Hand-over note, after the visit to the chip plant.

They are adding process tools and need a valve manifold box: an exhausted cabinet that splits one piped supply of silane, phosphine or NF3 into eight regulated branches, one for each tool. Plan on 200 a year.

**Gas**
- Supply up to 10 bar. Each branch delivers 1 to 5.5 bar at 80 standard litres a minute. Its pressure must be readable with the doors shut.
- One branch can be shut, padlocked (6 mm shackle), purged with nitrogen and opened while the other seven run.
- Helium leakage to the outside: 1e-9 atm cc/s at most.
- A leak, a flame, cabinet vacuum under 25 Pa, the plant's shutdown contact, the stop button, or loss of air or power shuts off all gas.

**Site**
- Exhaust duct 100 mm, flange with six M5 screws on a 120 mm circle. Sites draw 70 to 300 m3/h; the duct is 100 Pa under the room at 70, and lower where more is drawn. With the doors shut, the cabinet stays at least 30 Pa under the room.
- Male face seals: inlet 3/4 inch, outlets and vent 1/2, nitrogen 1/4. Pipes come from the ceiling or along the wall behind.
- 220 V, 50 Hz, 3 A at most. Air at 5.5 bar. Room 5 to 40 C.
- Over everything, at most 1250 wide, 500 deep and 2250 high; 280 kg. M12 floor anchors are allowed.
- Open doors reach at most 700 mm into the aisle. Valve handles lie 800 to 1900 mm above the floor.

**Money and making**
- Works cost at most 25,000 euros.
- We have sheet-metal, machining, welding, coating and clean assembly shops. Our suppliers cast, forge, mould, stamp, spin, extrude, cut rubber, wind springs, and sell instruments and controls.

## Design

**What the brief loads us with**

1. *Gas.* Eight branches at 80 standard litres a minute make 640. At 10 bar gauge that is 58 litres a minute of real volume, or 5 m/s in the 15.75 mm bore of a 3/4 inch line. A branch at 1 bar carries 40 litres a minute: 14 m/s in 3/8 tube (bore 7.7), but 40 m/s in 1/4 tube. The branches are therefore 3/8, and purge and vent lines 1/4.

2. *People.* I allow for a 400 N lean on the open control flap. About its hinge that is 400 x 290 = 116 N m. On the side stays' arm of 130 mm it pulls with 890 N. The flap's own weight brings that to about 1,000 N, and one stay may have to take 950 N of it.

**Fitting eight branches behind two doors**

3. *One row.* A branch's handles span about 710 mm, from lock-out to outlet valve. Two rows of four would need over 1400 mm, and the brief gives 1100. So eight sticks stand side by side at 92.5 mm. That leaves 32.5 mm between the 60 mm regulator nuts and actuator cans. Purge and vent valves stand 46 mm to the left of each stick, in the gaps.

4. *Controls underneath.* With inlet and purge nitrogen on the left and drive nitrogen and the vent on the right, the cabinet is 1100 wide. A 300 mm control bay beside it would make 1400, over the limit of 1250. The roof is needed for pipes and exhaust. The bay goes below as a separate welded box, on a 470 mm stand of 40 x 40 x 2 tube. Lines between the boxes pass a sealed transit.

5. *Two doors.* A single leaf would reach over 1 m into the aisle. Two leaves reach 540 mm from their hinge pins. The mullion between them unscrews, so that the gas panel goes in whole.

6. *Coated steel, 2.5 mm.* The cost limit rules out stainless for the enclosure; DC01 with powder coat serves indoors. The boxes and doors have about 5.5 m2 of sheet. At 4 mm they would weigh some 65 kg more and use up the mass allowance.

**Holding vacuum on a weak or a strong exhaust**

7. Thirty door slots of 72 x 10 have about 21,000 mm2. Left open they drop under 2 Pa at 70 m3/h. Fixed slots small enough for 70 would need several hundred pascals at 300. So each door has a slotted shutter that slides 8 mm and is clamped on site. Fully lifted it leaves 3,970 mm2: 4.9 m/s, and about 38 Pa with a discharge coefficient of 0.62. A damper in the roof collar takes up the rest of the duct's suction.

**Valves that shut without help**

8. *Spring shut, air open.* Each stick's inlet valve has a 50 mm piston. Its spring, 33.9 N/mm squeezed by 17 mm, shuts with 577 N. Gas at 10 bar on a mean circle of 19.5 mm pushes back with about 300 N. Air at 5.5 bar on 1,885 mm2 opens with 1,040 N. The main valve has a 70 mm piston and a 920 N spring. Motor drives would need stored energy to shut after a power cut.

9. *Lock-out.* An M10 brass screw in the can holds the shut piston against full pilot air. The padlock holes, 6.5 mm, line up only when it is home. The same branch's outlet, purge and vent handles, 36 and 40 mm wide, could still be turned. Three clamshell covers, packed with the box, close round them and take a padlock each. They are at most 76 mm across, as the header's purge handle stands 59 mm from that of the first stick.

10. *Hand valves for purge and vent.* Actuators on the 16 branch purge and vent valves would need 16 more pilots. The cost limit decides for handles. The price is that a door is open during purging, which loses the vacuum. A password therefore bridges the exhaust switch alone for 15 minutes, with the sounder on.

11. *Metal to the outside.* Every wetted joint to the outside is a weld or a metal seal. Bodies and tubes are 316L, seats PCTFE, and diaphragms 301 spring strip. In the diaphragm valves and regulators, threads and coil springs stay dry. Nine check valves keep process gas out of the purge header.

12. *Regulator.* The range spring, about 105 N/mm, starts squeezed by 0.5 mm and gains 6 mm over six knob turns. On an effective area near 990 mm2 that gives roughly 0.5 to 6.9 bar without flow. The poppet is tied to the diaphragm, so it is pulled shut as well as pushed.

**One panel, built clean**

13. Welding and leak testing inside a 350 mm deep box would leave no access behind the lines. All gas parts go on one 8 mm aluminium panel, 1034 wide, built in the clean room. Two shoes hook under runners in the cabinet, so it stands while its screws go in.

**How the families are made at 200 a year**

- Boxes, doors, flap: laser cut and folded. Inside bend radius equals the thickness; corners have 0.2 mm weld gaps.
- Loaded threads in thin sheet: welded plates and bars of 5 to 10 mm, or bushes.
- Valve bodies (37 a box), bonnets, stems, actuators, regulators: turned, then drilled or milled. A casting would need its porosity proved on each wetted body.
- Tubes: sawn or bent, with straight ends for the weld head.
- Brackets: folded 2 mm stainless, with level slots that let a stick float 3 mm sideways before it is tightened.
- Regulator knob: ABS, moulded over its screw.
- Bought: glands (except the regulators'), gaskets, filters, check valves, gauges, detectors, latches, fire glass, pilots, controller, screen, 24 V supply, handle covers, duct switch.

**Order of assembly**

1. Weld and coat stand, bay, cabinet, doors and flap, with the earth studs masked.
2. Bolt the stand to its pallet, and bay and cabinet onto it; fit collar, roof strip and transit.
3. Build valves and regulators. Set each handle on the leak tester.
4. Weld the spools with their nuts already on; screw the sticks together.
5. Screw the sticks to the panel, add the headers, test with helium, tie cables and air tubes behind it.
6. Hoist the panel onto its runners, push it home, screw it on.
7. Fit the wired control plate; land the lines; fit the mullion.
8. Hang doors and flap; fit stays and earth straps; test every trip.

**Check against the brief**

| Target | Verdict |
|---|---|
| 1250 x 500 x 2250 | Met with the doors shut: 1100 x 454 x 2014, over wing latches, rear glands and collar. Swung fully to 110 degrees, each door reaches about 195 past its side |
| 280 kg | Met on estimate: 215 kg; a sum of all pieces comes nearer 244, to which inner screen, nitrogen actuator, handle covers and duct switch still have to be added. To be weighed |
| Doors 700 mm into the aisle | Met: about 520 beyond the shut face |
| Handles at 800 to 1900 | Met: about 940 to 1703, lock-outs included |
| Eight branches, one serviced alone | Possible by layout, but not shown within the 15 minutes for which low vacuum is bridged: the time to purge and open a branch has to be worked out; the branch's inlet valve takes a padlock, and its outlet, purge and vent handles take lockable covers; purge routine to be tested. Keeping the other seven enclosed meanwhile: missed |
| 10 bar supply | Shutting force met; proof test to be done |
| 1 to 5.5 bar at 80 litres a minute | To be tested; about 6.3 bar expected at full setting |
| Pressure readable, doors shut | Met on the screen, from a transmitter on each gauge |
| 30 Pa at 70 to 300 m3/h | About 38 Pa worked out at 70; to be set and tested on site. At 300 the shutters open far enough, but the collar's 96 mm bore takes some 120 Pa, so the duct must be at least 150 under the room: its vacuum there has to be asked of the buyer |
| All gas off on any trip | Process gas: met in principle by springs, except for low vacuum while that is bridged: missed then, and open until the inner screen holds 25 Pa with a hatch open, or the buyer, still to be asked, allows the bridging; each trip to be tested. Purge nitrogen: missed, it has only hand valves; its inlet needs a spring-shut air valve on an eleventh pilot, whose actuator and way through the full transit have to be worked out |
| 1e-9 atm cc/s | To be tested on every panel. Not shown for the regulators: round its M3 stud the diaphragm is only clamped flat, and needs a bead or a weld there before release |
| 3 A | Met: the only mains load is the 120 W supply, for which the wiring counts 2.3 A |
| Ports, duct flange, anchors | Met; anchor holes are 13 mm |
| 5 to 40 C | To be tested; the bay cools by 12 rear slots |
| 25,000 euros | Not costed; bought parts and shop hours have to be added up before release |

Trade-offs I accept, except the first, which stays open:
- An open door doesn't contain a leak. At 70 m3/h, air enters a 0.5 m2 opening at only 0.04 m/s. Joints may be opened only on a locked and purged stick. A clear inner screen with a hatch at each stick must keep the others enclosed. The flame detector must sit behind this screen, which would block its ultraviolet. Hatch size and exhaust flow have to be worked out. If the exhaust fails while a door is open, a duct switch shuts the gas. It is packed with the box, and goes on the collar's upper tap and in series with the plant's shutdown contact, which is never bridged.
- The bay below puts the screen at 623 mm and the stop button at 659 mm, so the operator stoops. The button sits over the exhaust gauge: under it, at 570 mm, it would be 30 short of the 600 that ISO 13850 recommends.
- Gauges 3 and 4 lie behind the door metal, and gauge 5 partly; they can be read only at a slant.
- The box is too narrow to stand free and needs its four anchors. From assembly step 2 it stays bolted by its anchor holes to a pallet of 1200 x 800, 145 high. There its centre of mass is about 1250 mm up and, at every step, at least 330 inside the pallet's edges, so it tips only past 14 degrees. Once off the pallet, it must be held upright until the anchors are in.
- Four pipes (outlets 1 and 5, drive nitrogen, vent) leave through the back.

To the buyer: the model that follows doesn't have the inner screen, with the flame detector behind it, or the nitrogen valve. Both hold up its release, as do the seal round the regulators' studs and the costing. The handle covers and the duct switch aren't drawn in it yet either.

design.py (build123d, millimetres) builds the pieces and their assembly, and ends with product, the parts list, where each made piece names the folder of its shop programs. Its other words: bodies: what moves as one, the first standing still; joins: how the copies of a body hold; joints: a tree, each at 0 in the pose drawn; stops: copies that meet at the end of a range; loops: pins that close a linkage; followers: pushed along until they touch; springs: their two ends; order: each copy with the way it comes from, and how far; show: about six seconds of the product at work; stands: false if it is held, hung or bolted down; mounted: what a wall, door or bench holds; yearly: how many are made in a year; spec: the ratings, loads, sizes and flows of such a product; drives: what moves each axis; harnesses: wires and cables with their ends, holds and runs, cut to length. Part 1 of 8:

FILE: design.py
"""Valve manifold box: one process gas inlet split into eight regulated sticks, in an exhausted cabinet over a control bay."""

import math
from collections import namedtuple

from build123d import *


# ---- Threads, fits and edges
CLEAR = {3: 3.4, 4: 4.5, 5: 5.5, 6: 6.6, 8: 9}  # clearance holes, ISO 273
PITCH = {3: 0.5, 4: 0.7, 5: 0.8, 6: 1, 8: 1.25}  # coarse threads, ISO 261
FINE_PITCH, FINE_RELIEF = 1, 2  # of housings that screw together
PANEL_PITCH = 1.5  # of units that a nut holds in a sheet
EDGE = 0.3  # broken edge of a turned piece or a brushed panel
SHORT_EDGE = 40  # a panel's shorter edges, in its welded corners and covered holes, are drawn square
LEAD_IN = 0.6  # chamfer before a fine thread
RING_LEAD = 1.6  # length of the 20 degree cone before an O-ring's bore, ISO 3601-2
SLIP, LOOSE = 0.1, 0.2  # play of a pilot, and of what only has to pass
SEAT_GRIP = 0.1  # interference of a plastic seat
CUT_CORNER, PLATE_CORNER = 3, 5  # corner radii of openings and of flat plates
Nut = namedtuple("Nut", "d across height")

# ---- Body: x = 0 in the middle, y = 0 at the front of the stand and the boxes
WIDTH, DEPTH = 1100, 350
STAND_H, BAY_H, CABINET_H = 470, 300, 1080
CABINET_Z = STAND_H + BAY_H
ROOF_Z = CABINET_Z + CABINET_H
SHEET = 2.5  # thickness and inside bend radius of boxes and doors
SEAM = 0.2  # gap at a welded corner
RIM, LIP = 30, 28  # front flange of the boxes, and the lip that the door seals press on
CABINET_BOLT_X, CABINET_BOLT_YS = 510, (60, 290)
CABINET_BOLTS = [(side * CABINET_BOLT_X, y) for side in (-1, 1) for y in CABINET_BOLT_YS]
NUT_PLATE_T, NUT_BAR_W, NUT_BAR_T = 8, 30, 10  # tapped plates, welded on where the sheet is too thin for a thread

# ---- Stand
TUBE = 40
TUBE_WALL, TUBE_R = 2, 3
LEG_X = (WIDTH - TUBE) / 2
LEG_YS = (TUBE / 2, DEPTH - TUBE / 2)
LEG_CAP_T, LEG_CAP_R = 10, 2
RAIL_VENT = 4
ANCHOR_T, ANCHOR_HOLE = 4, 13
STAND_BOLTS = [(side * LEG_X, y) for side in (-1, 1) for y in LEG_YS]

# ---- Doors and flap
DOOR_DEPTH, DOOR_FACE, DOOR_GAP = 30, -38, 3
DOOR_W = (WIDTH - DOOR_GAP) / 2
DOOR_H = CABINET_H - DOOR_GAP / 2
DOOR_X = (WIDTH - DOOR_W) / 2
DOOR_Z = ROOF_Z - DOOR_H / 2
FLAP_H = BAY_H - DOOR_GAP / 2
FLAP_Z = STAND_H + FLAP_H / 2
DOOR_SWING, FLAP_SWING = 110, 90
SEAL_W, SEAL_T = 15, 10  # soft EPDM foam, 10 kPa when squeezed by a quarter: a door latches with 40 N
MULLION_W = 65
MULLION_GAP, MULLION_SEAL_T, MULLION_PIN_L = 4, 6, 12  # its top is free in height, on two shoulder screws and under foam
MULLION_H = CABINET_H - 2 * RIM - MULLION_GAP
MULLION_Z = CABINET_Z + RIM + MULLION_H / 2
MULLION_SCREW_X, MULLION_SCREW_Y = 21, -16
MULLION_PAD_W, MULLION_PAD_FROM, MULLION_PAD_T = 58, -24, 5
NOTCH_W, NOTCH_Y, NOTCH_R = 28, -7, 1  # in the lips, where the doors' inner edges cross them
SENSOR_X, SENSOR_GAP = 100, 1.5  # the doors' sensors stand in the roof's rim, the flap's in that of the right wall
SENSOR_D, SENSOR_L = 8, 60

# ---- Hinges, in the gutter between lip and pan
HINGE_IN, HINGE_Y = 9, -18  # the pin, from the outer edge and from the boxes' front
HINGE_PIN, HINGE_PLAY, HINGE_R = 6, 0.3, 5.5
LUG_H, EAR_H, FORK_PLAY = 20, 10, 1  # the lug on the box stands between the two ears of the door's
PIN_GROOVE, PIN_SWELL = 0.6, 0.1
LUG_SLOPE, LUG_BLEND = 30, 6.5  # from the eye up to a higher back, or down to a lower one
HINGE_PITCH = 415
HINGE_STRIP, HINGE_STRIP_Y = (4, 20, 900), -14  # backs the lip under a door's lugs: 60 MPa when the stay pulls with 800 N
DOOR_HINGE_ZS = [DOOR_Z + HINGE_PITCH * k for k in (-1, 0, 1)]
FLAP_HINGE_XS = [HINGE_PITCH * k for k in (-1, 0, 1)]

# ---- Stays, which end each swing before the pan meets its hinge lugs
DOOR_SPARE, FLAP_SPARE = 4, 8  # degrees
RUNNER_X, RUNNER_Y, RUNNER_L = 390, 177, 330  # the gas panel slides in on two angles: their heel, middle and length
RUNNER_LEG, RUNNER_T = 40, 5
RUNNER_Z = CABINET_Z + SHEET + RUNNER_LEG
BRACE_L, BRACE_W, BRACE_T = 450, 30, 20  # keeps a door from twisting on its seal
PIVOT_D, PIVOT_L, PIVOT_THREAD, PIVOT_HEAD, PIVOT_SLOT = 7, 3, 7, (11, 2.7), (1.2, 1.3)  # shoulder screw M5, DIN 923
PIVOT_CLEAR = 7.5  # for its shoulder, in coated sheet
STAY_W, STAY_T = 20, 2.5
DOOR_PIN = Vector(WIDTH / 2 - HINGE_IN, HINGE_Y, RUNNER_Z)
STAY_ON_DOOR, STAY_ON_RUNNER = Vector(370, DOOR_FACE + SHEET + BRACE_W / 2, RUNNER_Z), Vector(RUNNER_X + 10, 30, RUNNER_Z)
DOOR_STAY_LS = [(DOOR_PIN + (STAY_ON_DOOR - DOOR_PIN).rotate(Axis.Z, swing) - STAY_ON_RUNNER).length for swing in (0, DOOR_SWING)]
FLAP_PIN = Vector(160, HINGE_Y, STAND_H + HINGE_IN)  # in the plane of the oil-damped stay, which lowers the flap
STAY_LUG_FOOT, STAY_LUG_H, STAY_LUG_FLANK = 90, 20, 40
STAY_ON_FLAP = Vector(FLAP_PIN.X, DOOR_FACE + SHEET + STAY_LUG_H, FLAP_PIN.Z + 110)
STAY_ON_ROOF = Vector(FLAP_PIN.X, 170, CABINET_Z - SHEET - STAY_LUG_H)
FLAP_STAY_LS = [(FLAP_PIN + (STAY_ON_FLAP - FLAP_PIN).rotate(Axis.X, swing) - STAY_ON_ROOF).length for swing in (0, FLAP_SWING)]
FLAP_STAY_STROKE = FLAP_STAY_LS[1] - FLAP_STAY_LS[0]
STAY_TUBE, STAY_BORE, STAY_ROD, STAY_TUBE_ZS, STAY_END = 15, 12, 6, (18, 215), 10
STAY_SPARE = 5  # its stroke that is left when the two side stays take the flap
SIDE_STAY_X = CABINET_BOLT_X - NUT_BAR_W / 2 - PIVOT_L / 2  # they hang on the legs of the nut bars
SIDE_STAY_EYE, SIDE_STAY_PIN = (Vector(SIDE_STAY_X, y, FLAP_PIN.Z + 200) for y in (STAY_ON_FLAP.Y, 20))
SIDE_STAY_LS = [(FLAP_PIN + (SIDE_STAY_EYE - FLAP_PIN).rotate(Axis.X, swing) - SIDE_STAY_PIN).length for swing in (0, FLAP_SWING)]
NUT_BAR_BEND, NUT_BAR_LEG = 20, CABINET_Z - SHEET - SIDE_STAY_PIN.Z + STAY_W / 2

# ---- Windows and air intakes
WINDOW_W, WINDOW_H, WINDOW_Z = 340, 490, 1479
FRAME_CORNERS = (3, 2)  # radii outside and in the opening
PANE_T, PANE_LAP, RETAINER_W = 6.8, 12, 32
GLAZING_W, GLAZING_T, GLAZING_SET = 9, 4, 2.6  # on both sides of the pane: width, free and fitted thickness
SLOT_L, SLOT_W, SLOT_Z = 72, 10, 894
SLOT_PITCH, SLOT_COUNT = (92.5, 21), (3, 5)
SHUTTER_W, SHUTTER_H = 330, 114  # behind the slots of each door
SHUTTER_LIFT = 8  # the cabinet is 37 Pa under the room: at 70 m3/h with the shutters lifted, at 360 m3/h with them down
SHUTTER_STUD_X = 154
SHUTTER_STUD_D, SHUTTER_STUD_L, SHUTTER_SLOT = 6.5, 12, 7  # ISO 13918 PT
FLANGE_NUT, FLANGE_NUT_SEAT = Nut(5, 8, 5), (11.8, 1)  # DIN 6923

# ---- Welded bushes and studs
STUD_FLANGE_D, STUD_FLANGE, STUD_NECK, STUD_L = 13, 1, (4.5, 2), 20
BUSH_H = PANE_T + 2 * GLAZING_SET
BUSH_BODY, BUSH_THREAD = 8, 7.5
PANE_REST = (150, -(WINDOW_H + BUSH_BODY) / 2 - PANE_LAP - LOOSE)  # the two lowest bushes are the pane's ledge
WINDOW_BUSHES = [(side * x, y) for side in (-1, 1) for x, y in (PANE_REST, (192, -15), (192, 230))]
DOOR_EARTH = (200, 1000 - DOOR_Z)
FLAP_EARTH_X = 300
BOX_STUD_YS, BOX_STUD_Z = (90, 230), 230  # on the side walls: for the doors' straps, and for the mains' earth alone
FLOOR_STUD_Y = 215  # the cabinet's own earth stud, before the last way of the transit
EARTH_LUG_T = 0.8  # of the ring lug under each nut

# ---- Tie bars: rod bent to a U, welded on by its ends
TieBar = namedtuple("TieBar", "length height")  # between the legs' middles, and from the sheet to the rod's middle
TIE_ROD, TIE_ROD_BEND = 6, 9
FLAP_BAR, FLOOR_BAR, WALL_BAR = TieBar(450, 45), TieBar(450, 20), TieBar(210, 20)
LOOM_X, FLAP_BAR_Z, FLOOR_BAR_Y = 55, 530, 170  # the flap's loom crosses the hinge from one bar's left end to the other's
WALL_BAR_AT = (175, 703)  # y and z on the bay's right wall, behind the flap's sensor

# ---- Paddle latches
LATCH_X, LATCH_Z = 138, 1128.5
LATCH_FLANGE, LATCH_DISH = (132, 104), (114, 88)
LATCH_DEPTH, LATCH_CORNER, LATCH_WALL = 14, 5, 1.5
LATCH_CUT = (LATCH_DISH[0] + 1, LATCH_DISH[1] + 1)
LATCH_SEAL_W, LATCH_SEAL_T, LATCH_SEAL_SET = 7, 2, 1.4  # foam under the flange, free and fitted
PADDLE_W, PADDLE_TIP, PADDLE_T = 69, -22, 2
LOCK_X, LOCK_D, LOCK_FACE = 7, 22, 4.5
LOCK_PLUG, KEYWAY = 13, (2, 9, 5)
LATCH_PIVOT, PADDLE_SWING = (40, 0, -5), 30
PADDLE_HUB, PADDLE_PIN, PADDLE_PIN_L = 8, 4, 82
LATCH_EAR = 12
LATCH_FINGER, FINGER_W, FINGER_TIP = 17, 6, 5
BOLT_THROW = LATCH_FINGER * math.sin(math.radians(PADDLE_SWING))
BOLT_TAIL, BOLT_TIP = 24, 112.5
BOLT_W, BOLT_T, BOLT_Z = 16, 10, -23
KEEPER_W, KEEPER_H = 22, 12  # in the mullion
GUIDE_FROM, GUIDE_W, LATCH_BACK = 10, 40, 30  # the block in which the bolt slides
BRIDGE_X, BRIDGE_W, BRIDGE_SPAN = 28, 25, 98
LATCH_SCREWS, LATCH_THREAD = [(BRIDGE_X, side * 14.5) for side in (-1, 1)], 10

# ---- Wing latches
WING_LATCH_X, WING_LATCH_Z, WING_LATCH_D = 461, 711, 22
WING_ROSE, WING_HUB = (32, 5), (26, 19)  # diameter and height
WING_W, WING_DROP, WING_TAB = 14, 29, (27, 24, 6)
WING_THREAD_L, WING_TAIL, WING_NUT = 20, 16, Nut(WING_LATCH_D, 27, 5)
CAM_BACK, CAM_T = SHEET - DOOR_FACE, 4  # the cam bears behind the bay's rim
CAM_SHAFT, CAM_SQUARE, CAM_THREAD = 10, 7, 10
CAM_W, CAM_REACH = 19, 35
CAM_NOSE, CAM_LAND, CAM_RAMP = 32, 6, 3.5

# ---- Touch screen
SCREEN_X, SCREEN_Z = -19, 623
SCREEN_FRAME, SCREEN_CORNER = (278, 208), 6
SCREEN_FRONT, SCREEN_GLASS_T = 6, 1.5
SCREEN_FIELD = (240, 170, 0.5)  # the display, sunk in its border
SCREEN_CUT, SCREEN_BACK = (266, 196), 40
SCREEN_BODY = (SCREEN_CUT[0] - 1, SCREEN_CUT[1] - 1)
SCREEN_CLAMP_Y, SCREEN_CLAMP_BACK = 70, 15
SCREEN_CLAMP, SCREEN_HOOK = (14, 16, 10), 4
SCREEN_SOCKET = (16, 10, 8)  # in its back, where the plugs have the whole bay
SCREEN_SOCKET_XS, SCREEN_SOCKET_Y = (-66, -22, 22, 66), -60  # the last two are for supply and network

# ---- Exhaust gauge
DIAL_X, DIAL_Z = 344, 570
DIAL_BEZEL, DIAL_BODY, DIAL_LENS = 82, 66, 52
DIAL_SEAT, DIAL_FRONT, DIAL_FACE = 3, 8, -1
DIAL_SWEEP, DIAL_TICK_R = 90, 20
TICKS, TICK = 11, (3, 0.5, 0.4)
DIAL_D, DIAL_T, POINTER_PIN = 48, 1, 3
DIAL_BACK, DIAL_NUT = 40, Nut(DIAL_BODY, 78, 8)
DIAL_BARB_Y, BARB_D, BARB_L = 15, 3, 10  # for tube 4 x 2.5

# ---- Stop button, sunk in a cup over the gauge: ISO 13850 recommends at least 600 above the floor
STOP_Z, STOP_RISE = 659, 39
STOP_HEAD, STOP_HEAD_T, STOP_BEZEL = 40, 9, 33
STOP_CUP_D, STOP_CUP_DEPTH = 66, 33  # the head latches before a flat hand meets the flap
STOP_CUP_WALL, STOP_CUP_CORNER = 2, 6
STOP_D, STOP_HOLE = 22, 22.3  # IEC 60947-5-1
STOP_NECK, STOP_NUT = 13, Nut(STOP_D, 29, 6)
STOP_TRAVEL, STOP_STEM, STOP_STEM_Z = 5, 18, 10
CARRIER_W, CARRIER_T = 29.5, 6  # holds the contact blocks
CONTACT_PITCH, CONTACT_H, CONTACT_L, STOP_ENTRY = 10, 38, 28, 39

# ---- Exhaust collar and damper
RUBBER_T, RUBBER_SET = 2, 1.6  # its gasket, free and fitted
COLLAR_Y, COLLAR_Z = 128, ROOF_Z + RUBBER_SET
COLLAR_D, COLLAR_WALL, COLLAR_H = 100, 2, 162
COLLAR_SEAM, COLLAR_SEAM_ANGLE = (0.2, 1.5), 12  # the tube's long weld, just behind the taps: depth and width
FLANGE_D, FLANGE_T = 135, 4
FLANGE_PCD, FLANGE_HOLES = 120, 6
COLLAR_BORE = COLLAR_D - 2 * COLLAR_WALL
DAMPER_Z = COLLAR_Z + COLLAR_H / 2
TAP_OFF, TAP_D, TAP_L = 41, 14, 14  # taps above and below the damper
G_EIGHTH, G_PITCH, TAP_CORE = 9.73, 0.907, 8.8  # G1/8, ISO 228
TAP_SPIGOT, TAP_BORE = 8, 4
TAP_STUD, TAP_THREAD, TAP_DRILLED = 7, 8, 10.5
QUADRANT_W, QUADRANT_OUT, QUADRANT_T = 76, 67, 2
QUADRANT_LOW, QUADRANT_HIGH = 15, 33  # below and above the shaft
LEVER_R, LEVER_W = 24, 18
LEVER_T = 6
LEVER_Z = QUADRANT_OUT - QUADRANT_T - LEVER_T
SPACER_D, SPACER_BORE, SPACER_L = 16, 6.2, 12
LOCK_SCREW, LOCK_SCREW_L, LOCK_TURNS = 6, 20, 7
LOCK_WINGS = -50  # how the wing screw stands when it is tight
SHAFT_D, SHAFT_FLAT = 10, 3.5
SHAFT_ZS = (-COLLAR_D / 2 - 4, QUADRANT_OUT + 2)
BUSH_D, BUSH_COLLAR_D, BUSH_COLLAR_T = 14, 18, 3
BUSH_BARB, BUSH_SLIT = 0.4, 4
BLADE_D, BLADE_T, BLADE_SCREW = 91, 1.5, 25
BLADE_SEAT, BLADE_PLAY = BLADE_D + 2 * LOOSE, 0.3

# ---- Entry strip on the roof
STRIP_W, STRIP_D, STRIP_Y, STRIP_R = 1090, 84, 305, 2
STRIP_T = 5
ENTRIES, FIRST_ENTRY, ENTRY_PITCH = 8, -455, 123
ENTRY_XS = [FIRST_ENTRY + ENTRY_PITCH * k for k in range(ENTRIES)]
ENTRY_HOLE, GROMMET_D, GROMMET_LIP = 28, 35, 1
GROMMET_SKIN, GROMMET_WALL, GROMMET_ROOM = 1.5, 2, 38
STRIP_TAP_Y = 28
STRIP_TAPS = [(x, STRIP_Y + side * STRIP_TAP_Y) for x in ENTRY_XS for side in (-1, 1)]  # for the installer's pipe clamps
STRIP_SCREWS = STRIP_TAPS[2:4] + STRIP_TAPS[-4:-2]  # hold the strip from inside, on a bead of sealant

# ---- Ways between cabinet and bay
WAY_PITCH = 12.5  # the ducts' slots, the transit's ways and the pilot valves stand over each other
WAY_D, WAY_ROW = 4, 6
PILOTS, CABLE_WAYS = 10, 16
TRANSIT_AT, TRANSIT_CUT = (21 * WAY_PITCH, 299), (204, 30)
TUBE_WAY_XS, CABLE_WAY_XS = ([TRANSIT_AT[0] + WAY_PITCH * (k - (ways - 1) / 2) for k in range(ways)] for ways in (PILOTS, CABLE_WAYS))
TRANSIT_FRAME, TRANSIT_R, TRANSIT_H = (240, 54), 6, 7
TRANSIT_SCREWS = [(x * 111, y * 16) for x in (-1, 1) for y in (-1, 1)]
FEED_D = 6  # the tubes for the air supply and the gas sample
STATIC_AT = (344, 180)  # where exhaust gauge and switch take the cabinet's vacuum; the switch opens under 25 Pa
STATIC_ROOM = 24  # the opening for its spanner

# ---- Face seals 1/4 (9/16-18), 1/2 (7/8-14) and 3/4 (1 1/4-18), and their tubes
Seal = namedtuple("Seal", "tube bore bead thread pitch nose mouth neck flats nut retainer gasket_bore")
QUARTER = Seal(tube=6.35, bore=4.6, bead=7.85, thread=14.29, pitch=1.411, nose=12.2,
               mouth=12.7, neck=8.9, flats=19.05, nut=20.6, retainer=12.7, gasket_bore=5.6)
HALF = Seal(tube=12.7, bore=10.2, bead=14.5, thread=22.23, pitch=1.814, nose=19.4,
            mouth=14.2, neck=15.3, flats=27, nut=22.4, retainer=20.1, gasket_bore=11.2)
MAIN = Seal(tube=19.05, bore=15.75, bead=22, thread=31.75, pitch=1.411, nose=28.5,
            mouth=19, neck=22.3, flats=38.1, nut=28.4, retainer=29, gasket_bore=16.8)
INCHES = {QUARTER: "1/4", HALF: "1/2", MAIN: "3/4"}
STICK_LINE = HALF._replace(tube=9.53, bore=7.7)  # the sticks are 3/8 tube with 1/2 face seals
REDUCER = HALF._replace(tube=QUARTER.tube, bore=QUARTER.bore)  # 1/4 tube at a 1/2 face seal
LINES = {QUARTER: QUARTER, HALF: STICK_LINE, MAIN: MAIN}  # the tube behind each size of gland
TUBE_WALLS = {QUARTER: 0.9, STICK_LINE: 0.9, MAIN: 1.6}
Male = namedtuple("Male", "flats start end")  # the hexagon of a male nut or body, from the bead
MALES = {QUARTER: Male(15.9, 15.7, 22.8), HALF: Male(23.8, 19, 27)}
BEAD_H, BEAD_W = 0.4, 1.4
NOSE_L, NECK_L, SEAL_RELIEF = 4.8, 10, 3
GLAND_TAPER = 1  # between two diameters of a gland
NUT_COLLAR, NUT_TEST_PORT = 3, 2
GASKET_T, RETAINER_L = 0.7, 2.5
SHORT_GLAND, LONG_GLAND = 15, 28
HALF_GLAND, HALF_LONG_GLAND, MAIN_GLAND = 24, 45, 34
REDUCING_GLAND = 30
WELD_CHECK_L, WELD_END = 31.5, 6.5  # a check valve with butt weld ends
SEAL_CHECK_L = WELD_CHECK_L + SHORT_GLAND  # one with a face seal at its inlet
FILTER_D, FILTER_BORE, FILTER_L = 6.5, 5, 20

# ---- Diaphragm valves: gas runs along +x, heights are from the flow axis toward the handle
Valve = namedtuple("Valve", [
    "seal", "half",  # the ends, and from the middle to their beads
    "long", "wide", "base", "top", "holes",  # the block, and where its two threads lie from the middle
    "neck", "pitch",  # the thread for the bonnet nut
    "cavity", "chamber", "ledge",  # the diaphragm's outside, its free width and the height of its rim
    "foil", "preload", "crown",  # its thickness, how much higher its dome is formed than it sits open, its button's crown
    "port", "seat", "outlet",  # the seat's bore and outside, and the drilling beside it
    "bedding",  # how far the shut foil sinks into the seat: 20 to 30 MPa on PCTFE that yields at 40
    "stem", "lead", "turns", "set_screw",  # the stem's thread, its turns from open to shut, and the handle's screw
    "flats", "bonnet", "handle_d", "height"])
SMALL_VALVE = Valve(QUARTER, half=28.5, long=25.4, wide=25.4, base=11, top=9, holes=8, neck=22, pitch=1,
                    cavity=19, chamber=16.5, ledge=14, foil=0.1, preload=0.05, crown=0.2, port=4, seat=7, outlet=3.5,
                    bedding=0.06, stem=8, lead=0.5, turns=0.75, set_screw=4, flats=25, bonnet=34, handle_d=36, height=53)
STICK_VALVE = Valve(HALF, half=41.5, long=44, wide=36, base=16, top=15, holes=10, neck=34, pitch=1.5,
                    cavity=30, chamber=27, ledge=23, foil=0.15, preload=0.1, crown=0.3, port=9, seat=12.5, outlet=6,
                    bedding=0.1, stem=10, lead=1, turns=0.75, set_screw=4, flats=38, bonnet=46, handle_d=40, height=68)
MAIN_VALVE = Valve(MAIN, half=69, long=54, wide=45, base=20, top=17, holes=11, neck=42, pitch=1.5,
                   cavity=38, chamber=35, ledge=26, foil=0.2, preload=0.1, crown=0.45, port=13, seat=17, outlet=8,
                   bedding=0.1, stem=16, lead=1, turns=1, set_screw=6, flats=46, bonnet=80, handle_d=78, height=113)
# Shut on 10 bar the three foils bear 650, 700 and 720 MPa, and 810 at most in a proof at 15 bar; they yield at 965.
# Their own spring opens them against full vacuum.
DOME_ROOM = 0.05  # over the free dome to the bonnet that backs it
CHAMBER_H, SEAT_H = 1.5, 3.5  # under the ledge
STAKE_H, STAKE_GROOVE = 0.8, (0.4, 0.5)  # the rim that is staked over the seat, and the punch's mark
STEM_SLOT, HANDLE_SET = (2, 1.5), 1  # a screwdriver seats the stem; how far the handle can be set down its thread
NECK_OVER, NECK_RELIEF = 3, 2.5
BONNET_FLANGE, NUT_CROWN = 5, 3.5
LEAK_PORT = 1.5  # in each bonnet nut, so that a helium probe finds a leaking diaphragm
BUTTON_H = 4
STEM_COLLAR, STEM_PLAY = 2, 0.5
SET_SCREW_LS = {4: 8, 6: 10}
BASE_TAP = 8  # depth of the threads for the bracket
CROSSING = 0.5  # how far a drilling goes past the one that it meets
HANDLE_EDGE, HUB_WALL = 1.5, 3
Grip = namedtuple("Grip", "height lobes scallop_r scallop_depth blend")
GRIPS = {SMALL_VALVE: Grip(height=13, lobes=8, scallop_r=5, scallop_depth=1, blend=3),
         STICK_VALVE: Grip(height=15, lobes=8, scallop_r=6, scallop_depth=2, blend=3),
         MAIN_VALVE: Grip(height=22, lobes=6, scallop_r=14, scallop_depth=7, blend=6)}

# ---- Air actuators, in their valves' axes
AIR_BAR = 5.5
Spring = namedtuple("Spring", "wire outer coils free")
Actuator = namedtuple("Actuator", "valve d bottom top bore port spring")  # the can and its ends; port: the air inlet's radius
# The springs shut with 580 and 920 N, against 280 and 520 N of gas and foil
STICK_ACTUATOR = Actuator(STICK_VALVE, d=60, bottom=58, top=113,
                          bore=50, port=22, spring=Spring(wire=4, outer=32, coils=3.5, free=47))
MAIN_ACTUATOR = Actuator(MAIN_VALVE, d=80, bottom=65, top=127,
                         bore=70, port=28, spring=Spring(wire=5.5, outer=44, coils=3, free=54))
BASE_T, BASE_THREAD, CYLINDER_H = 14, 7, 20
BASE_HUB, BASE_HUB_WALL, BASE_FLAT = 6, 6, 2  # under the base, with two spanner flats a quarter turn from the port
PISTON_T, PISTON_CLEAR, SPRING_PILOT_H = 7, 1, 3  # the shut piston is clear of the floor: its spring loads the seat
PISTON_CORD, ROD_CORD, RING_SQUEEZE = 2.5, 2, 0.5
CAN_WALL, CAN_TOP, CAN_THREAD = 2, 3, 20  # three turns hold before the can meets the free spring
SPRING_RECESS, SPRING_PLAY = 1, 1
VENT_HOLE, HOOK_HOLE, CAN_VENT = 2, 5, 10
AIR_HOLE, AIR_THREAD = 2.5, 6
ELBOW_H, ELBOW_L, ELBOW_D = 10, 17, 9
ELBOW_STUD, ELBOW_WASHER = 4, 0.5

# ---- Lock-out on each stick's air valve: a hand screw holds the piston shut against full pilot air
LOCKOUT_THREAD, LOCKOUT_PITCH, LOCKOUT_TURNS = 10, 1.5, 0.75
LOCKOUT_LIFT = LOCKOUT_PITCH * LOCKOUT_TURNS
LOCKOUT_BOSS, LOCKOUT_SHANK, LOCKOUT_HEAD = 24, 14, (32, 8)
LOCKOUT_FLOOR, LOCKOUT_TOP = STICK_ACTUATOR.top + 7, STICK_ACTUATOR.top + 22  # of the bore in the can's boss
PADLOCK_D, PADLOCK_Z = 6.5, LOCKOUT_TOP - 6.5  # for a safety padlock with a 6 x 38 shackle
CAN_SET = 0.5  # how far the can may be wound on past its drawn place

# ---- Regulator, in a valve's axes
REG_D, REG_BASE = 54, 20
REG_FACE, REG_HALF = 34, 70  # from the middle to a gland's weld, and to its bead
REG_GLAND_SHANK = 28.5
REG_NUT_D, REG_NUT_ZS = 60, (13, 38)
REG_NUT_NECK, REG_NUT_TOP = 53, 44
REG_CAP_D, REG_CAP_TOP = 44, 92
REG_EDGE, REG_CAP_EDGE = 1, 4
REG_KNOB_D, REG_KNOB_ZS, KNOB_EDGE = 55, (85, 125), 4
REG_GRIP = Grip(height=23, lobes=6, scallop_r=14, scallop_depth=4, blend=5)

# ---- Inside of the regulator
REG_HOLES = 10
REG_BOSS, REG_BOSS_BLEND = 14, 7  # at the root of each weld end
REG_BORE, REG_GLAND_STEP = 7, 25
REG_CAVITY, REG_FLOOR, REG_LEDGE = 48, 19.5, 23
REG_BEAD_LAND, REG_BEAD_H = 0.2, 0.4  # the one seal to the outside: 100 N m on the nut coin it against the diaphragm with 415 MPa
REG_THREAD_TOP, REG_SKIRT = 20.5, (51, 21)  # the cap's skirt centres it on the body, and the diaphragm in it
REG_WELL_D, REG_WELL = 10, 5
REG_OUTLET_X, REG_OUTLET_D = 14, 6.5
REG_SEAT_D, REG_SEAT_BORE, REG_SEAT_Z = 13, 6, 14
REG_LIP_Z, REG_LIP_T, REG_LIP_LAP = 18, 0.7, 1  # rolled over the seat's chamfer: 19 MPa when the poppet pulls with 730 N
REG_LIP_ROOM = 6  # round the lip, for the roller
REG_STEM, REG_HEAD_ZS, REG_LIFT = 3.5, (8, 10), 0.3  # a third of the lift passes 100 standard litres a minute
REG_LAND = 1.2  # the seat's cone: 23 MPa when the knob is backed off on 7 bar of trapped gas
REG_HEAD_D = REG_SEAT_BORE + 2 * REG_LAND
REG_CONE_TOP = REG_SEAT_Z + (REG_HEAD_D - REG_STEM) / 2
REG_STUD, REG_STUD_L, REG_COLLAR = 3, 11.5, (5.5, 2)
REG_STUD_FLATS, REG_PLATE_FLATS, REG_FLAT_H = 2, 14, 3  # stud and plate are tightened against each other, not through the foil
REG_FOIL, REG_FREE_D = 0.25, 45  # 570 N/mm; 430 MPa at 7 bar, and 700 at the full 10 bar of a leaking seat
REG_WAVE_DS, REG_WAVE_H = (27, 35.5, 44), 0.5  # the diaphragm's two convolutions
REG_STOP_D, REG_STOP_T, REG_STOP_GAP = 36, 2.5, 0.2  # at overpressure the plate's flange meets the cap, and spares stud and seat
REG_SPRING = Spring(wire=4.5, outer=26, coils=4, free=44.5)  # six turns go from 0.5 to 7 bar, for 6 bar at the rated flow
REG_SPRING_Z, REG_SPRING_L = 27, 44
REG_SPIGOT, REG_BUTTON_T = 16, 4
REG_FLANGE_Z, REG_VENT_Z = 27, 55
REG_ROOM_D, REG_CEILING = 30, 78
REG_PITCH, REG_NUT_FLATS, REG_FLATS_Z = 1.5, 55, 29
REG_SCREW, REG_LEAD, REG_TURNS, REG_DOG = 10, 1, 6, 3
REG_SHOULDER = REG_CAP_TOP + REG_LEAD * REG_TURNS
KNOB_WALL, DRAFT = 3, 1
KNOB_HUB, KNOB_SPIGOT_L = 13, 25.5
KNOB_COLLAR, KNOB_FLAT, KNOB_FLAT_ZS = (12, 2), 0.5, (10, 16)
KNOB_RIB, KNOB_RIBS = (1.5, 8), 3

# ---- Vacuum generator
# Nitrogen enters below, the vent is on top, the suction comes from -x; z = 0 under the block.
GEN_BLOCK, GEN_BLOCK_H, GEN_VENT_TIP = 32, 26, 46
GEN_STUB, GEN_SUCTION_Z, GEN_INLET_Z = 25, 13, -7.5
NOZZLE_D, NOZZLE_Z = 1.2, 6  # takes 90 standard litres a minute at 6 bar
THROAT_D = 2
DIFFUSER = ((3, 22), (5, 28), (HALF.bore, 35))  # each width and where it begins; drilled steps for a cone

# ---- Back panel
PANEL_W, PANEL_ZS = 1034, (RUNNER_Z + LOOSE, 1790)
PANEL_Y, PANEL_T = 320, 8
PANEL_BOLTS = [(x, z) for x in (-495, -28, 495) for z in (905, 1770)]
PANEL_GRIPS, GRIP_SLOT = [(side * 310, 1760) for side in (-1, 1)], (90, 28)  # for the hoist's hook, and then for the hands
# Two shoes reach 50 past the panel's centre of mass and hook under the runners: 200 N at the grips load each hook with 850 N.
SHOE_L, SHOE_W, SHOE_H, SHOE_LIP = 90, 25, 50, 4
SHOE_HOOK, SHOE_PLAY, SHOE_LEAD = 15, (2, 1.5), (10, 2)  # its reach under the runner, its play sideways and in height, its lead-in
SHOE_X = RUNNER_X + RUNNER_LEG - SHOE_HOOK + SHOE_W / 2
SHOE_SCREW_ZS, SHOE_THREAD = (7, 34.5), 14  # over the panel's lower edge
SHOE_SCREWS = [(side * SHOE_X, PANEL_ZS[0] + z) for side in (-1, 1) for z in SHOE_SCREW_ZS]
SHOE_WAY, SHOE_WAY_D = (-17, 21), 18  # y and z of the hole by which the lines from the corners reach the duct
LINE_SLOT, RETURN_Z = (36, 12), 900  # lines go behind the panel and back by slots that pass an M8 plug
TIE_HOLE, TIE_SPAN = 8, 16  # there each is tied through pairs of holes
TIE_SLOT, TIE_X = (16, 8), PANEL_W / 2 - 12  # for ties round the detectors' cables, along the right edge
EDGE_TIE_ZS = (1735, 1670, 1425, 1290, 1110, 1000, 930)
STANDOFF_D, STANDOFF_THREAD, STANDOFF_PILOT = 16, 12, 10
STANDOFF_L = DEPTH - SHEET - PANEL_Y - PANEL_T

# ---- Gas lines
LINE_Y = 285  # the process lines
SIDE_Y, SIDE_OFF = 265, 46  # the purge and vent lines before them, and to their left
ASIDE = Vector(-SIDE_OFF, SIDE_Y - LINE_Y)
BRANCH_ANGLE = math.degrees(math.atan2(LINE_Y - SIDE_Y, SIDE_OFF))
STICKS, FIRST_STICK, STICK_PITCH = 8, -260, 92.5
STICK_XS = [FIRST_STICK + STICK_PITCH * k for k in range(STICKS)]
INLET_X, NITROGEN_X = -460, -365
VENT_X, GEN_X, GEN_Z = 436, 484, 1580
VENT_RISE, DRIVE_DROP, DRIVE_BEND = 25, 12, 24
DRIVE_X = GEN_X - math.sqrt((2 * DRIVE_BEND) ** 2 - (LINE_Y - SIDE_Y) ** 2)
# The roof entries take, from the left, process inlet, purge nitrogen and outlets 2, 3, 4, 6, 7 and 8, each less than half
# a stick's pitch off its port. Outlets 1 and 5, drive nitrogen and vent leave straight behind their ports
BACK_ENTRY_Z = 1818
BACK_ENTRIES = [(x, BACK_ENTRY_Z) for x in (STICK_XS[0], STICK_XS[4], DRIVE_X, GEN_X)]
REG_Z, SHUTOFF_Z = 1314, 1456.5
SIDE_HEADER_OFF, BRANCH_OFF = 106, 245  # purge and vent side are symmetric about the regulators
PURGE_BRANCH_OFF = BRANCH_OFF + WELD_CHECK_L  # but for the check valve in each purge branch
INSTRUMENT_RISE = 27  # the gauge over the vent branch
Tee = namedtuple("Tee", "block reach")
QUARTER_TEE, STICK_TEE, HEADER_TEE = Tee(9, 12), Tee(13, 15.5), Tee(25, 20)
ELBOW_CROSSING = 1.5  # how far an elbow's run is drilled past its branch's axis
QUARTER_BEND, MAIN_BEND, FEED_ANGLE = 12.7, 38, 30
SMALL_SPAN = SMALL_VALVE.half + GASKET_T
STICK_SPAN = STICK_VALVE.half + GASKET_T + HALF_GLAND
MAIN_SPAN = MAIN_VALVE.half + GASKET_T + MAIN_GLAND
SIDE_VALVE_OFF = SIDE_HEADER_OFF + QUARTER_TEE.reach + LONG_GLAND + SMALL_SPAN
STICK_TUBE_OFF = REG_HALF + GASKET_T + HALF_LONG_GLAND
AIR_VALVE_Z = REG_Z - PURGE_BRANCH_OFF - STICK_TEE.reach - STICK_SPAN
HEADER_Z = AIR_VALVE_Z - STICK_SPAN - HEADER_TEE.reach
OUTLET_VALVE_Z = REG_Z + BRANCH_OFF + INSTRUMENT_RISE + STICK_TEE.reach + STICK_SPAN
OUTLET_Z = OUTLET_VALVE_Z + STICK_VALVE.half
INLET_VALVE_Z = SHUTOFF_Z + 2 * MAIN_SPAN
PURGE_Z = REG_Z - SIDE_HEADER_OFF
PURGE_CHECK_Z = PURGE_Z + 3 * QUARTER_TEE.reach + LONG_GLAND + SMALL_SPAN
NITROGEN_VALVE_Z = PURGE_CHECK_Z + 2 * (SMALL_SPAN + LONG_GLAND)
VENT_Z = REG_Z + SIDE_HEADER_OFF
VENT_CHECK_Z = VENT_Z + VENT_RISE + SHORT_GLAND + GASKET_T
SUCTION_FROM = VENT_CHECK_Z + SEAL_CHECK_L
DRIVE_VALVE_Z = GEN_Z + GEN_INLET_Z - STICK_SPAN
DRIVE_FROM = DRIVE_VALVE_Z - STICK_VALVE.half - GASKET_T - REDUCING_GLAND - WELD_CHECK_L
BRANCH_END_OFF = SIDE_VALVE_OFF + SMALL_SPAN + SHORT_GLAND
PURGE_END_Z = REG_Z - BRANCH_END_OFF - WELD_CHECK_L
GAUGES_AT = [(NITROGEN_X, PURGE_Z + 2 * QUARTER_TEE.reach), *[(x, REG_Z + BRANCH_OFF + INSTRUMENT_RISE) for x in STICK_XS]]

# ---- Instruments and units on the back panel
GAUGE_D, GAUGE_CASE, GAUGE_WINDOW = 53, 50, 48
GAUGE_STEM, GAUGE_SWEEP = 11, 270
GAUGE_TICKS, GAUGE_TICK_R = 12, 21  # one for each bar from -1 to 10
GAUGE_BACK, GAUGE_RING, GAUGE_DIAL, GAUGE_FRONT = 44, 63, 68, 71  # from its bead
GAUGE_CABLE_X = 18  # its M8 socket stands on the back of the case
TRANSDUCER_D, TRANSDUCER_FROM, TRANSDUCER_L = 21, 25, 85
Socket = namedtuple("Socket", "d length bore depth")
M8_SOCKET, M12_SOCKET = Socket(8, 8, 5.5, 7), Socket(12, 12, 8.5, 9)  # IEC 61076-2-104 and -101
UNIT_FLATS = 22  # of transducers and check valves
CLAMP_Z, CLAMP_SCREW = 1662, 14  # the clips on both nitrogen inlets
CLIP_W, CLIP_FOOT, CLIP_TOE, CLIP_JAW, CLIP_BLEND = 12, 4, 21, 7, 3
CLIP_EYE = 6.5
DETECTOR_AT, DETECTOR_SIZE, DETECTOR_SCREWS = (472, 1200), (120, 65, 110), (-68, 68)
DETECTOR_PORT, NIPPLE_L = (-18, 95), 12
DETECTOR_SOCKETS = ((M12_SOCKET, -18, 55), (M8_SOCKET, -18, 28))  # for supply and signal, and for the alarm contact
CONDUIT_D, CONDUIT_WALL, CONDUIT_BEND, CONDUIT_ZS = 12, 1.5, 30, (1380, ROOF_Z + 25)  # for its sample tube
CONDUIT_X, CONDUIT_Z = WIDTH / 2 - SHEET - CONDUIT_D / 2, ROOF_Z - SHEET - NUT_PLATE_T - CONDUIT_D / 2
CONDUIT_Y = COLLAR_Y + 15  # between two of the collar's screws
CONDUIT = [Vector(x, CONDUIT_Y, z) for x, z in ((CONDUIT_X, CONDUIT_ZS[0]), (CONDUIT_X, CONDUIT_Z), (0, CONDUIT_Z), (0, CONDUIT_ZS[1]))]
FLAME_AT, FLAME_SCREWS = (60, 1750), (-50, 50)  # y and z on the right wall, in the upper front corner
FLAME_D, FLAME_L, FLAME_OUT = 56, 70, 55
FLAME_TURN, FLAME_DIP = 50, 32  # from the left toward the back, and down: it looks across the whole panel
FOOT_T, FOOT_END = 2, 7  # the ducts' walls and the units' feet
Duct = namedtuple("Duct", "length w h screws")
PANEL_DUCT, PANEL_DUCT_AT = Duct(800, 40, 60, (-250, 250)), (0, RUNNER_Z + 22.5)
DUCT_SLOT, DUCT_ROOT = 6, 10
COVER_T, COVER_LIP, CATCH = 1.5, (4, 6), 0.6

# ---- Hat brackets
Hat = namedtuple("Hat", [
    "web", "length", "height", "reach",  # across, along the bends, over the panel, and from the middle to a foot's end
    "screw", "way"])  # one of the two screws in the feet, and the way that the bends run
HAT_T = 2
UPRIGHT, LEVEL = (0, 0, 1), (1, 0, 0)
FOOT_SLOT = (11, 7.5)  # level on every bracket: a stick floats 3 sideways and 1.25 in height until its feet are tightened
SIDE_HAT = Hat(34, 26, PANEL_Y - SIDE_Y - SMALL_VALVE.base, reach=38, screw=(0, 30), way=UPRIGHT)
NITROGEN_HAT = Hat(34, 41, PANEL_Y - LINE_Y - SMALL_VALVE.base, reach=35, screw=(13, 28), way=LEVEL)
VENT_HAT = Hat(34, 64, PANEL_Y - SIDE_Y - GEN_BLOCK / 2, reach=35, screw=(23, 28), way=LEVEL)
DRIVE_HAT = Hat(44, 64, PANEL_Y - SIDE_Y - STICK_VALVE.base, reach=40, screw=(23, 33), way=LEVEL)

STICK_HAT = Hat(44, 38, PANEL_Y - LINE_Y - STICK_VALVE.base, reach=45, screw=(0, 36.5), way=UPRIGHT)
MAIN_HAT = Hat(45, 54, PANEL_Y - LINE_Y - MAIN_VALVE.base, reach=43.5, screw=(0, 35), way=UPRIGHT)
REG_HAT = Hat(60, 69, PANEL_Y - LINE_Y - REG_BASE, reach=47.5, screw=(22, 40.5), way=LEVEL)
HATS = [  # every bracket with its x and z
    *[(MAIN_HAT, INLET_X, z) for z in (SHUTOFF_Z, INLET_VALVE_Z)],
    (VENT_HAT, GEN_X, GEN_Z + GEN_BLOCK_H / 2),
    (DRIVE_HAT, GEN_X, DRIVE_VALVE_Z),
    *[(NITROGEN_HAT, NITROGEN_X, z) for z in (REG_Z - SIDE_VALVE_OFF, NITROGEN_VALVE_Z)],
    *[(REG_HAT, x, REG_Z) for x in STICK_XS],
    *[(STICK_HAT, x, z) for x in STICK_XS for z in (AIR_VALVE_Z, OUTLET_VALVE_Z)],
    *[(SIDE_HAT, x - SIDE_OFF, REG_Z + way * SIDE_VALVE_OFF) for x in STICK_XS for way in (-1, 1)]]

# ---- Control plate, about its middle
PLATE_W, PLATE_H, PLATE_T = 920, 224, 6
PLATE_Y, PLATE_Z = PANEL_Y + PANEL_T - PLATE_T, STAND_H + BAY_H / 2
PLATE_BOLTS = [(x * 445, y * 95) for x in (-1, 1) for y in (-1, 1)]
RAIL_AT, RAIL_L, RAIL_SCREWS = (-155, 0), 600, (-290, 0, 290)
RAIL_W, RAIL_H, RAIL_FOOT, RAIL_T = 35, 7.5, 27, 1  # top-hat rail, EN 60715
RAIL_HOOK, RAIL_MARGIN, DEVICE_GAP = 3, 15, 3
Device = namedtuple("Device", "w h d pitch decks", defaults=[1])  # on the rail; its terminals' pitch, and their rows on each side
MAINS_TERMINALS = Device(24.8, 48, 47, pitch=6.2)
ISOLATOR = Device(36, 81, 66, pitch=18)
BREAKER = Device(35.6, 85, 73, pitch=17.8)
SUPPLY = Device(40, 125, 118, pitch=9)
FUSES = Device(22.5, 90, 80, pitch=5.5)
SAFETY_RELAY = Device(22.5, 99, 114, pitch=5.5, decks=2)
SOUNDER = Device(17.8, 85, 65, pitch=8)
CONTROLLER = Device(125, 100, 81, pitch=5.2)
ANALOGUE = Device(90, 100, 75, pitch=5.6, decks=3)
SIGNAL_TERMINALS = Device(124.8, 90, 75, pitch=5.2, decks=3)
ENTRY_H, ENTRY_W, DECK_RISE, DECK_STEP = 20, 4.2, 11, 9  # each deck stands further out from the plate, and is set back
NETWORK_AT = (48, -15)  # the screen's socket, in the controller's front
RJ45, RJ45_KEYWAY = (11.9, 6.9, 13), (6.3, 3)  # IEC 60603-7
BAY_DUCT, BAY_DUCT_X, BAY_DUCT_Y = Duct(440, 30, 60, (-180, 180)), -80, 95  # one over and one under the 24 V devices
PLATE_TIES = {  # each one's place, and the way across its line
    "link": ((168, -10), (1, 0)), "site": ((340, -95), (0, 1)), "flap sensor": ((415, 95), (0, 1)),
    "earth 1": ((290, 80), (0, 1)), "earth 2": ((200, 80), (0, 1))}
PILOT_AT, PILOT_SCREWS = (TRANSIT_AT[0], 40), (-80, 80)
MANIFOLD = (PILOTS * WAY_PITCH + 6, 50, 36)
PILOT_SOCKET, PILOT_SOCKET_AT = (26, 6, 9), (-38, 14)  # D-sub 15, under the manifold
PILOT_VALVE, PILOT_COIL = (10, 38, 20), (10, 26, 24)
AIR_LINE_H, PUSH_IN_L = PLATE_Y - TRANSIT_AT[1] + WAY_ROW, 8
AIR_SET_AT, AIR_SET_SIZE, AIR_SET_SCREWS = (395, PILOT_AT[1]), (40, 36, 48), (-35, 35)
SWITCH_AT, SWITCH_SCREWS = (315, -42), (-45, 45)
SWITCH_D, SWITCH_H, SWITCH_BARB_X = 60, 45, 12

# ---- Entries and vents in the bay's back, about its middle
MAINS_AT, SIGNAL_AT, MAINS_THREAD = (-495, -BAY_DUCT_Y), (495, -BAY_DUCT_Y), 20
MAINS_IN, MAINS_OUT, MAINS_NUT = 10, 27, Nut(MAINS_THREAD, 26, 6)
AIR_AT, BULKHEAD_THREAD, BULKHEAD_PITCH = (495, AIR_SET_AT[1]), 11.1, 1.27  # 7/16-20
BULKHEAD_IN, BULKHEAD_NUT = 22, Nut(BULKHEAD_THREAD, 16, 5)
BAY_VENT, BAY_VENT_PITCH, BAY_VENTS = (72, 5), (600, 15), (2, 6)  # for heat, the pilots' spent air and the sounder

# ---- Tubes and cables
CORD_D, SITE_CABLE_D = 8, 9.5
TUBE_Y, CABLE_Y = TRANSIT_AT[1] - WAY_ROW, TRANSIT_AT[1] + WAY_ROW
BEHIND_Y = PANEL_Y + PANEL_T + WAY_D / 2  # of the lines that are tied to the panel's back
GAUGE_TIE_ZS, PURGE_GAUGE_TIE_ZS = (1455, 1230, 1005), (1075, 975)  # behind the panel, between the rows of brackets
MAIN_TUBE_TIE_ZS, DRIVE_TUBE_TIE_ZS = (1300, 1150, 1000), (1370, 1290, 1110, 980)
ROOF_TIE_XS, WALL_TIES = (95, 200, 330, 455), (-70, 70)  # on the sample conduit, and from the wall bar's middle
FLAP_TIES = ((250, 4.5), (145, 4.5), (40, 4.5), (-70, 6.5), (-145, 6.5))  # x, and the radius of the loom there
FLOOR_TIES = ((-145, 6.5), (-90, 5.5), (15, 5.5), (135, 2), (255, 2))
LANE = 4.4  # between lines that run side by side
WIRE_BEND, LOOM_BEND, CABLE_BEND, THICK_BEND = 9, 20, 24, 36  # to the middle of the line
STRAP_L, LOOP_L = 330, 480  # free lengths of the doors' earth straps, and of the flap's loom at its hinge

UP, DOWN = (Align.CENTER, Align.CENTER, Align.MIN), (Align.CENTER, Align.CENTER, Align.MAX)
RIGHT, REAR, ABOVE = Vector(1, 0, 0), Vector(0, 1, 0), Vector(0, 0, 1)
LEFT, FRONT, BELOW = -RIGHT, -REAR, -ABOVE


# ======== Sketches and features that several pieces share

def at(origin, z=ABOVE, x=None):
    """A place with its z axis along z and its x axis along x."""
    if x is None:
        x = REAR if abs(Vector(z).X) > 0.9 else RIGHT
    return Location(Plane(origin, x_dir=x, z_dir=z))


def outline(*corners, plane=Plane.XZ):
    with BuildSketch(plane) as sketch:
        Polygon(*corners, align=None)
    return sketch.sketch


def stepped(z, *steps, bore=0):
    """Half section of a turned piece from z on; each step is a diameter and where it ends."""
    corners = [(bore / 2, z)]
    for d, end in steps:
        corners += [(d / 2, z), (d / 2, end)]
        z = end
    return outline(*corners, (bore / 2, z))


def folded(line, t, plane=Plane.XY):
    """Section of a sheet along a middle line with square bends, their inside radius t."""
    points = [Vector(*p) for p in line]
    ways = [(b - a).normalized() for a, b in zip(points, points[1:])]
    sides = [Vector(-w.Y, w.X) * (t / 2) for w in ways]
    shifts = [sides[0], *(a + b for a, b in zip(sides, sides[1:])), sides[-1]]
    with BuildSketch(plane) as section:
        Polygon(*[p - s for p, s in zip(points, shifts)], *[p + s for p, s in zip(points, shifts)][::-1], align=None)
        for p, s, a, b in zip(points[1:], shifts[1:], ways, ways[1:]):
            inward = s * a.cross(b).Z
            fillet(section.vertices().sort_by_distance(p + inward)[0], t)
            fillet(section.vertices().sort_by_distance(p - inward)[0], 2 * t)
    return section.sketch


def brushed(blank, plain=SHORT_EDGE):
    """A panel with the cut edges of both its faces broken, for the hand and the coat; edges no longer than plain stay square."""
    def square(edge):
        one, other = (face.normal_at(edge @ 0.5) for face in panel.faces() if edge in face.edges())
        return one.get_angle(other) > 45

    with BuildPart() as panel:
        add(blank)
        chamfer([edge for edge in panel.edges() if edge.length > plain + EDGE and square(edge)], EDGE)
    return panel.part


def block(xs, ys, zs):
    """A box between two values on each axis."""
    return Solid.make_box(*(abs(b - a) for a, b in (xs, ys, zs)), Plane((min(xs), min(ys), min(zs))))


def span(size, middle=0):
    return middle - size / 2, middle + size / 2


def drilled(d, depth):
    """The room that a drill leaves from z = 0 down, with its point."""
    with BuildPart() as hole:
        revolve(outline((0, 0), (d / 2, 0), (d / 2, -depth), (0, -depth - 0.3 * d)), Axis.Z)
    return hole.part


def tapped(d, depth):
    with BuildPart() as hole:
        Cylinder(d / 2, depth, align=DOWN)
        add(drilled(d - PITCH[d], depth + 3 * PITCH[d]))
    return hole.part


def hexagon(flats, low, high):
    """A hexagon with its corners chamfered at both ends."""
    r, corner = flats / 2 - 0.2, 0.6 * flats
    drop = (corner - r) * math.tan(math.radians(30))
    with BuildPart() as bar:
        with BuildSketch(Plane.XY.offset(low)):
            RegularPolygon(flats / 2, 6, major_radius=False)
        extrude(amount=high - low)
        revolve(outline((0, low), (r, low), (corner, low + drop), (corner, high - drop), (r, high), (0, high)), Axis.Z, mode=Mode.INTERSECT)
    return bar.part


def ring(outside, bore, low, high):
    with BuildPart() as piece:
        revolve(stepped(low, (outside, high), bore=bore), Axis.Z)
    return piece.part


def rims(piece, *places):
    """The round edges of a turned piece, each named by its diameter and height."""
    circles = piece.edges().filter_by(GeomType.CIRCLE)
    return [min(circles, key=lambda edge: abs(edge.radius - d / 2) + (edge.arc_center - ABOVE * z).length) for d, z in places]


def relief(d, pitch):
    """The root of the groove in which an outside thread ends."""
    return d - 1.5 * pitch


def flat_frame(w, h, band, t, holes=()):
    """A flat frame round an opening of w by h."""
    with BuildPart() as frame:
        with BuildSketch():
            RectangleRounded(w + 2 * band, h + 2 * band, FRAME_CORNERS[0])
            RectangleRounded(w, h, FRAME_CORNERS[1], mode=Mode.SUBTRACT)
            for hole in holes:
                with Locations(hole):
                    Circle(CLEAR[5] / 2, mode=Mode.SUBTRACT)
        extrude(amount=t)
    return frame.part


# ======== Stand

def square_tube(length, vent):
    with BuildPart() as tube:
        with BuildSketch(Plane.YZ):
            RectangleRounded(TUBE, TUBE, TUBE_R)
            RectangleRounded(TUBE - 2 * TUBE_WALL, TUBE - 2 * TUBE_WALL, TUBE_R - TUBE_WALL, mode=Mode.SUBTRACT)
        extrude(amount=length / 2, both=True)
        if vent:
            Cylinder(RAIL_VENT / 2, TUBE, align=DOWN, mode=Mode.SUBTRACT)  # lets the air out during welding
    return tube.part


def make_stand_leg():
    return square_tube(STAND_H, vent=False)


def make_long_rail():
    return square_tube(WIDTH - 2 * TUBE, vent=True)


def make_short_rail():
    return square_tube(DEPTH - 2 * TUBE, vent=True)


def make_leg_cap():
    side = TUBE - 2 * TUBE_WALL - SEAM
    with BuildPart() as cap:
        with BuildSketch():
            RectangleRounded(side, side, LEG_CAP_R)
            Circle(4, mode=Mode.SUBTRACT)  # M8
        extrude(amount=-LEG_CAP_T)
    return cap.part


def angle_section(leg, t):
    return outline((0, 0), (leg, 0), (leg, t), (t, t), (t, leg), (0, leg), plane=Plane.YZ)


def make_anchor_angle():
    with BuildPart() as angle:
        extrude(angle_section(TUBE, ANCHOR_T), amount=TUBE / 2, both=True)
        with Locations((0, (TUBE + ANCHOR_T) / 2)):
            Hole(ANCHOR_HOLE / 2)
    return angle.part


# ======== Control bay and gas cabinet: two welded boxes of the same build

def box_side(height):
    """The right side, its outer face on x = 0; turned over it is the left one."""
    m = SHEET / 2
    with BuildPart() as side:
        extrude(folded([(-m, DEPTH), (-m, m), (m - RIM, m), (m - RIM, -LIP)], SHEET), amount=height / 2, both=True)
        for end in (-1, 1):
            add(block((-RIM, 2 * SHEET - RIM), (-LIP, SHEET), (end * (height / 2 - RIM), end * height / 2)), mode=Mode.SUBTRACT)
    return side.part


def box_deck(inward):
    """A floor (inward 1) or roof (-1) with rim and lip, its outer face on z = 0."""
    m, rim_end = SHEET / 2, WIDTH / 2 - RIM + 2 * SHEET - SEAM
    line = [(DEPTH - SHEET, inward * m), (m, inward * m), (m, inward * (RIM - m)), (-LIP, inward * (RIM - m))]
    with BuildPart() as deck:
        extrude(folded(line, SHEET, Plane.YZ), amount=WIDTH / 2 - SHEET, both=True)
        for side in (-1, 1):
            add(block((side * rim_end, side * WIDTH / 2), (-LIP, 2 * SHEET), (-RIM, RIM)), mode=Mode.SUBTRACT)
    return deck.part


def deck_holes(places, d):
    with BuildSketch() as holes:
        with Locations(*places):
            Circle(d / 2)
    return holes.sketch


def transit_holes(d):
    with BuildSketch() as holes:
        with Locations(TRANSIT_AT):
            RectangleRounded(*TRANSIT_CUT, CUT_CORNER)
            with Locations(*TRANSIT_SCREWS):
                Circle(d / 2)
    return holes.sketch
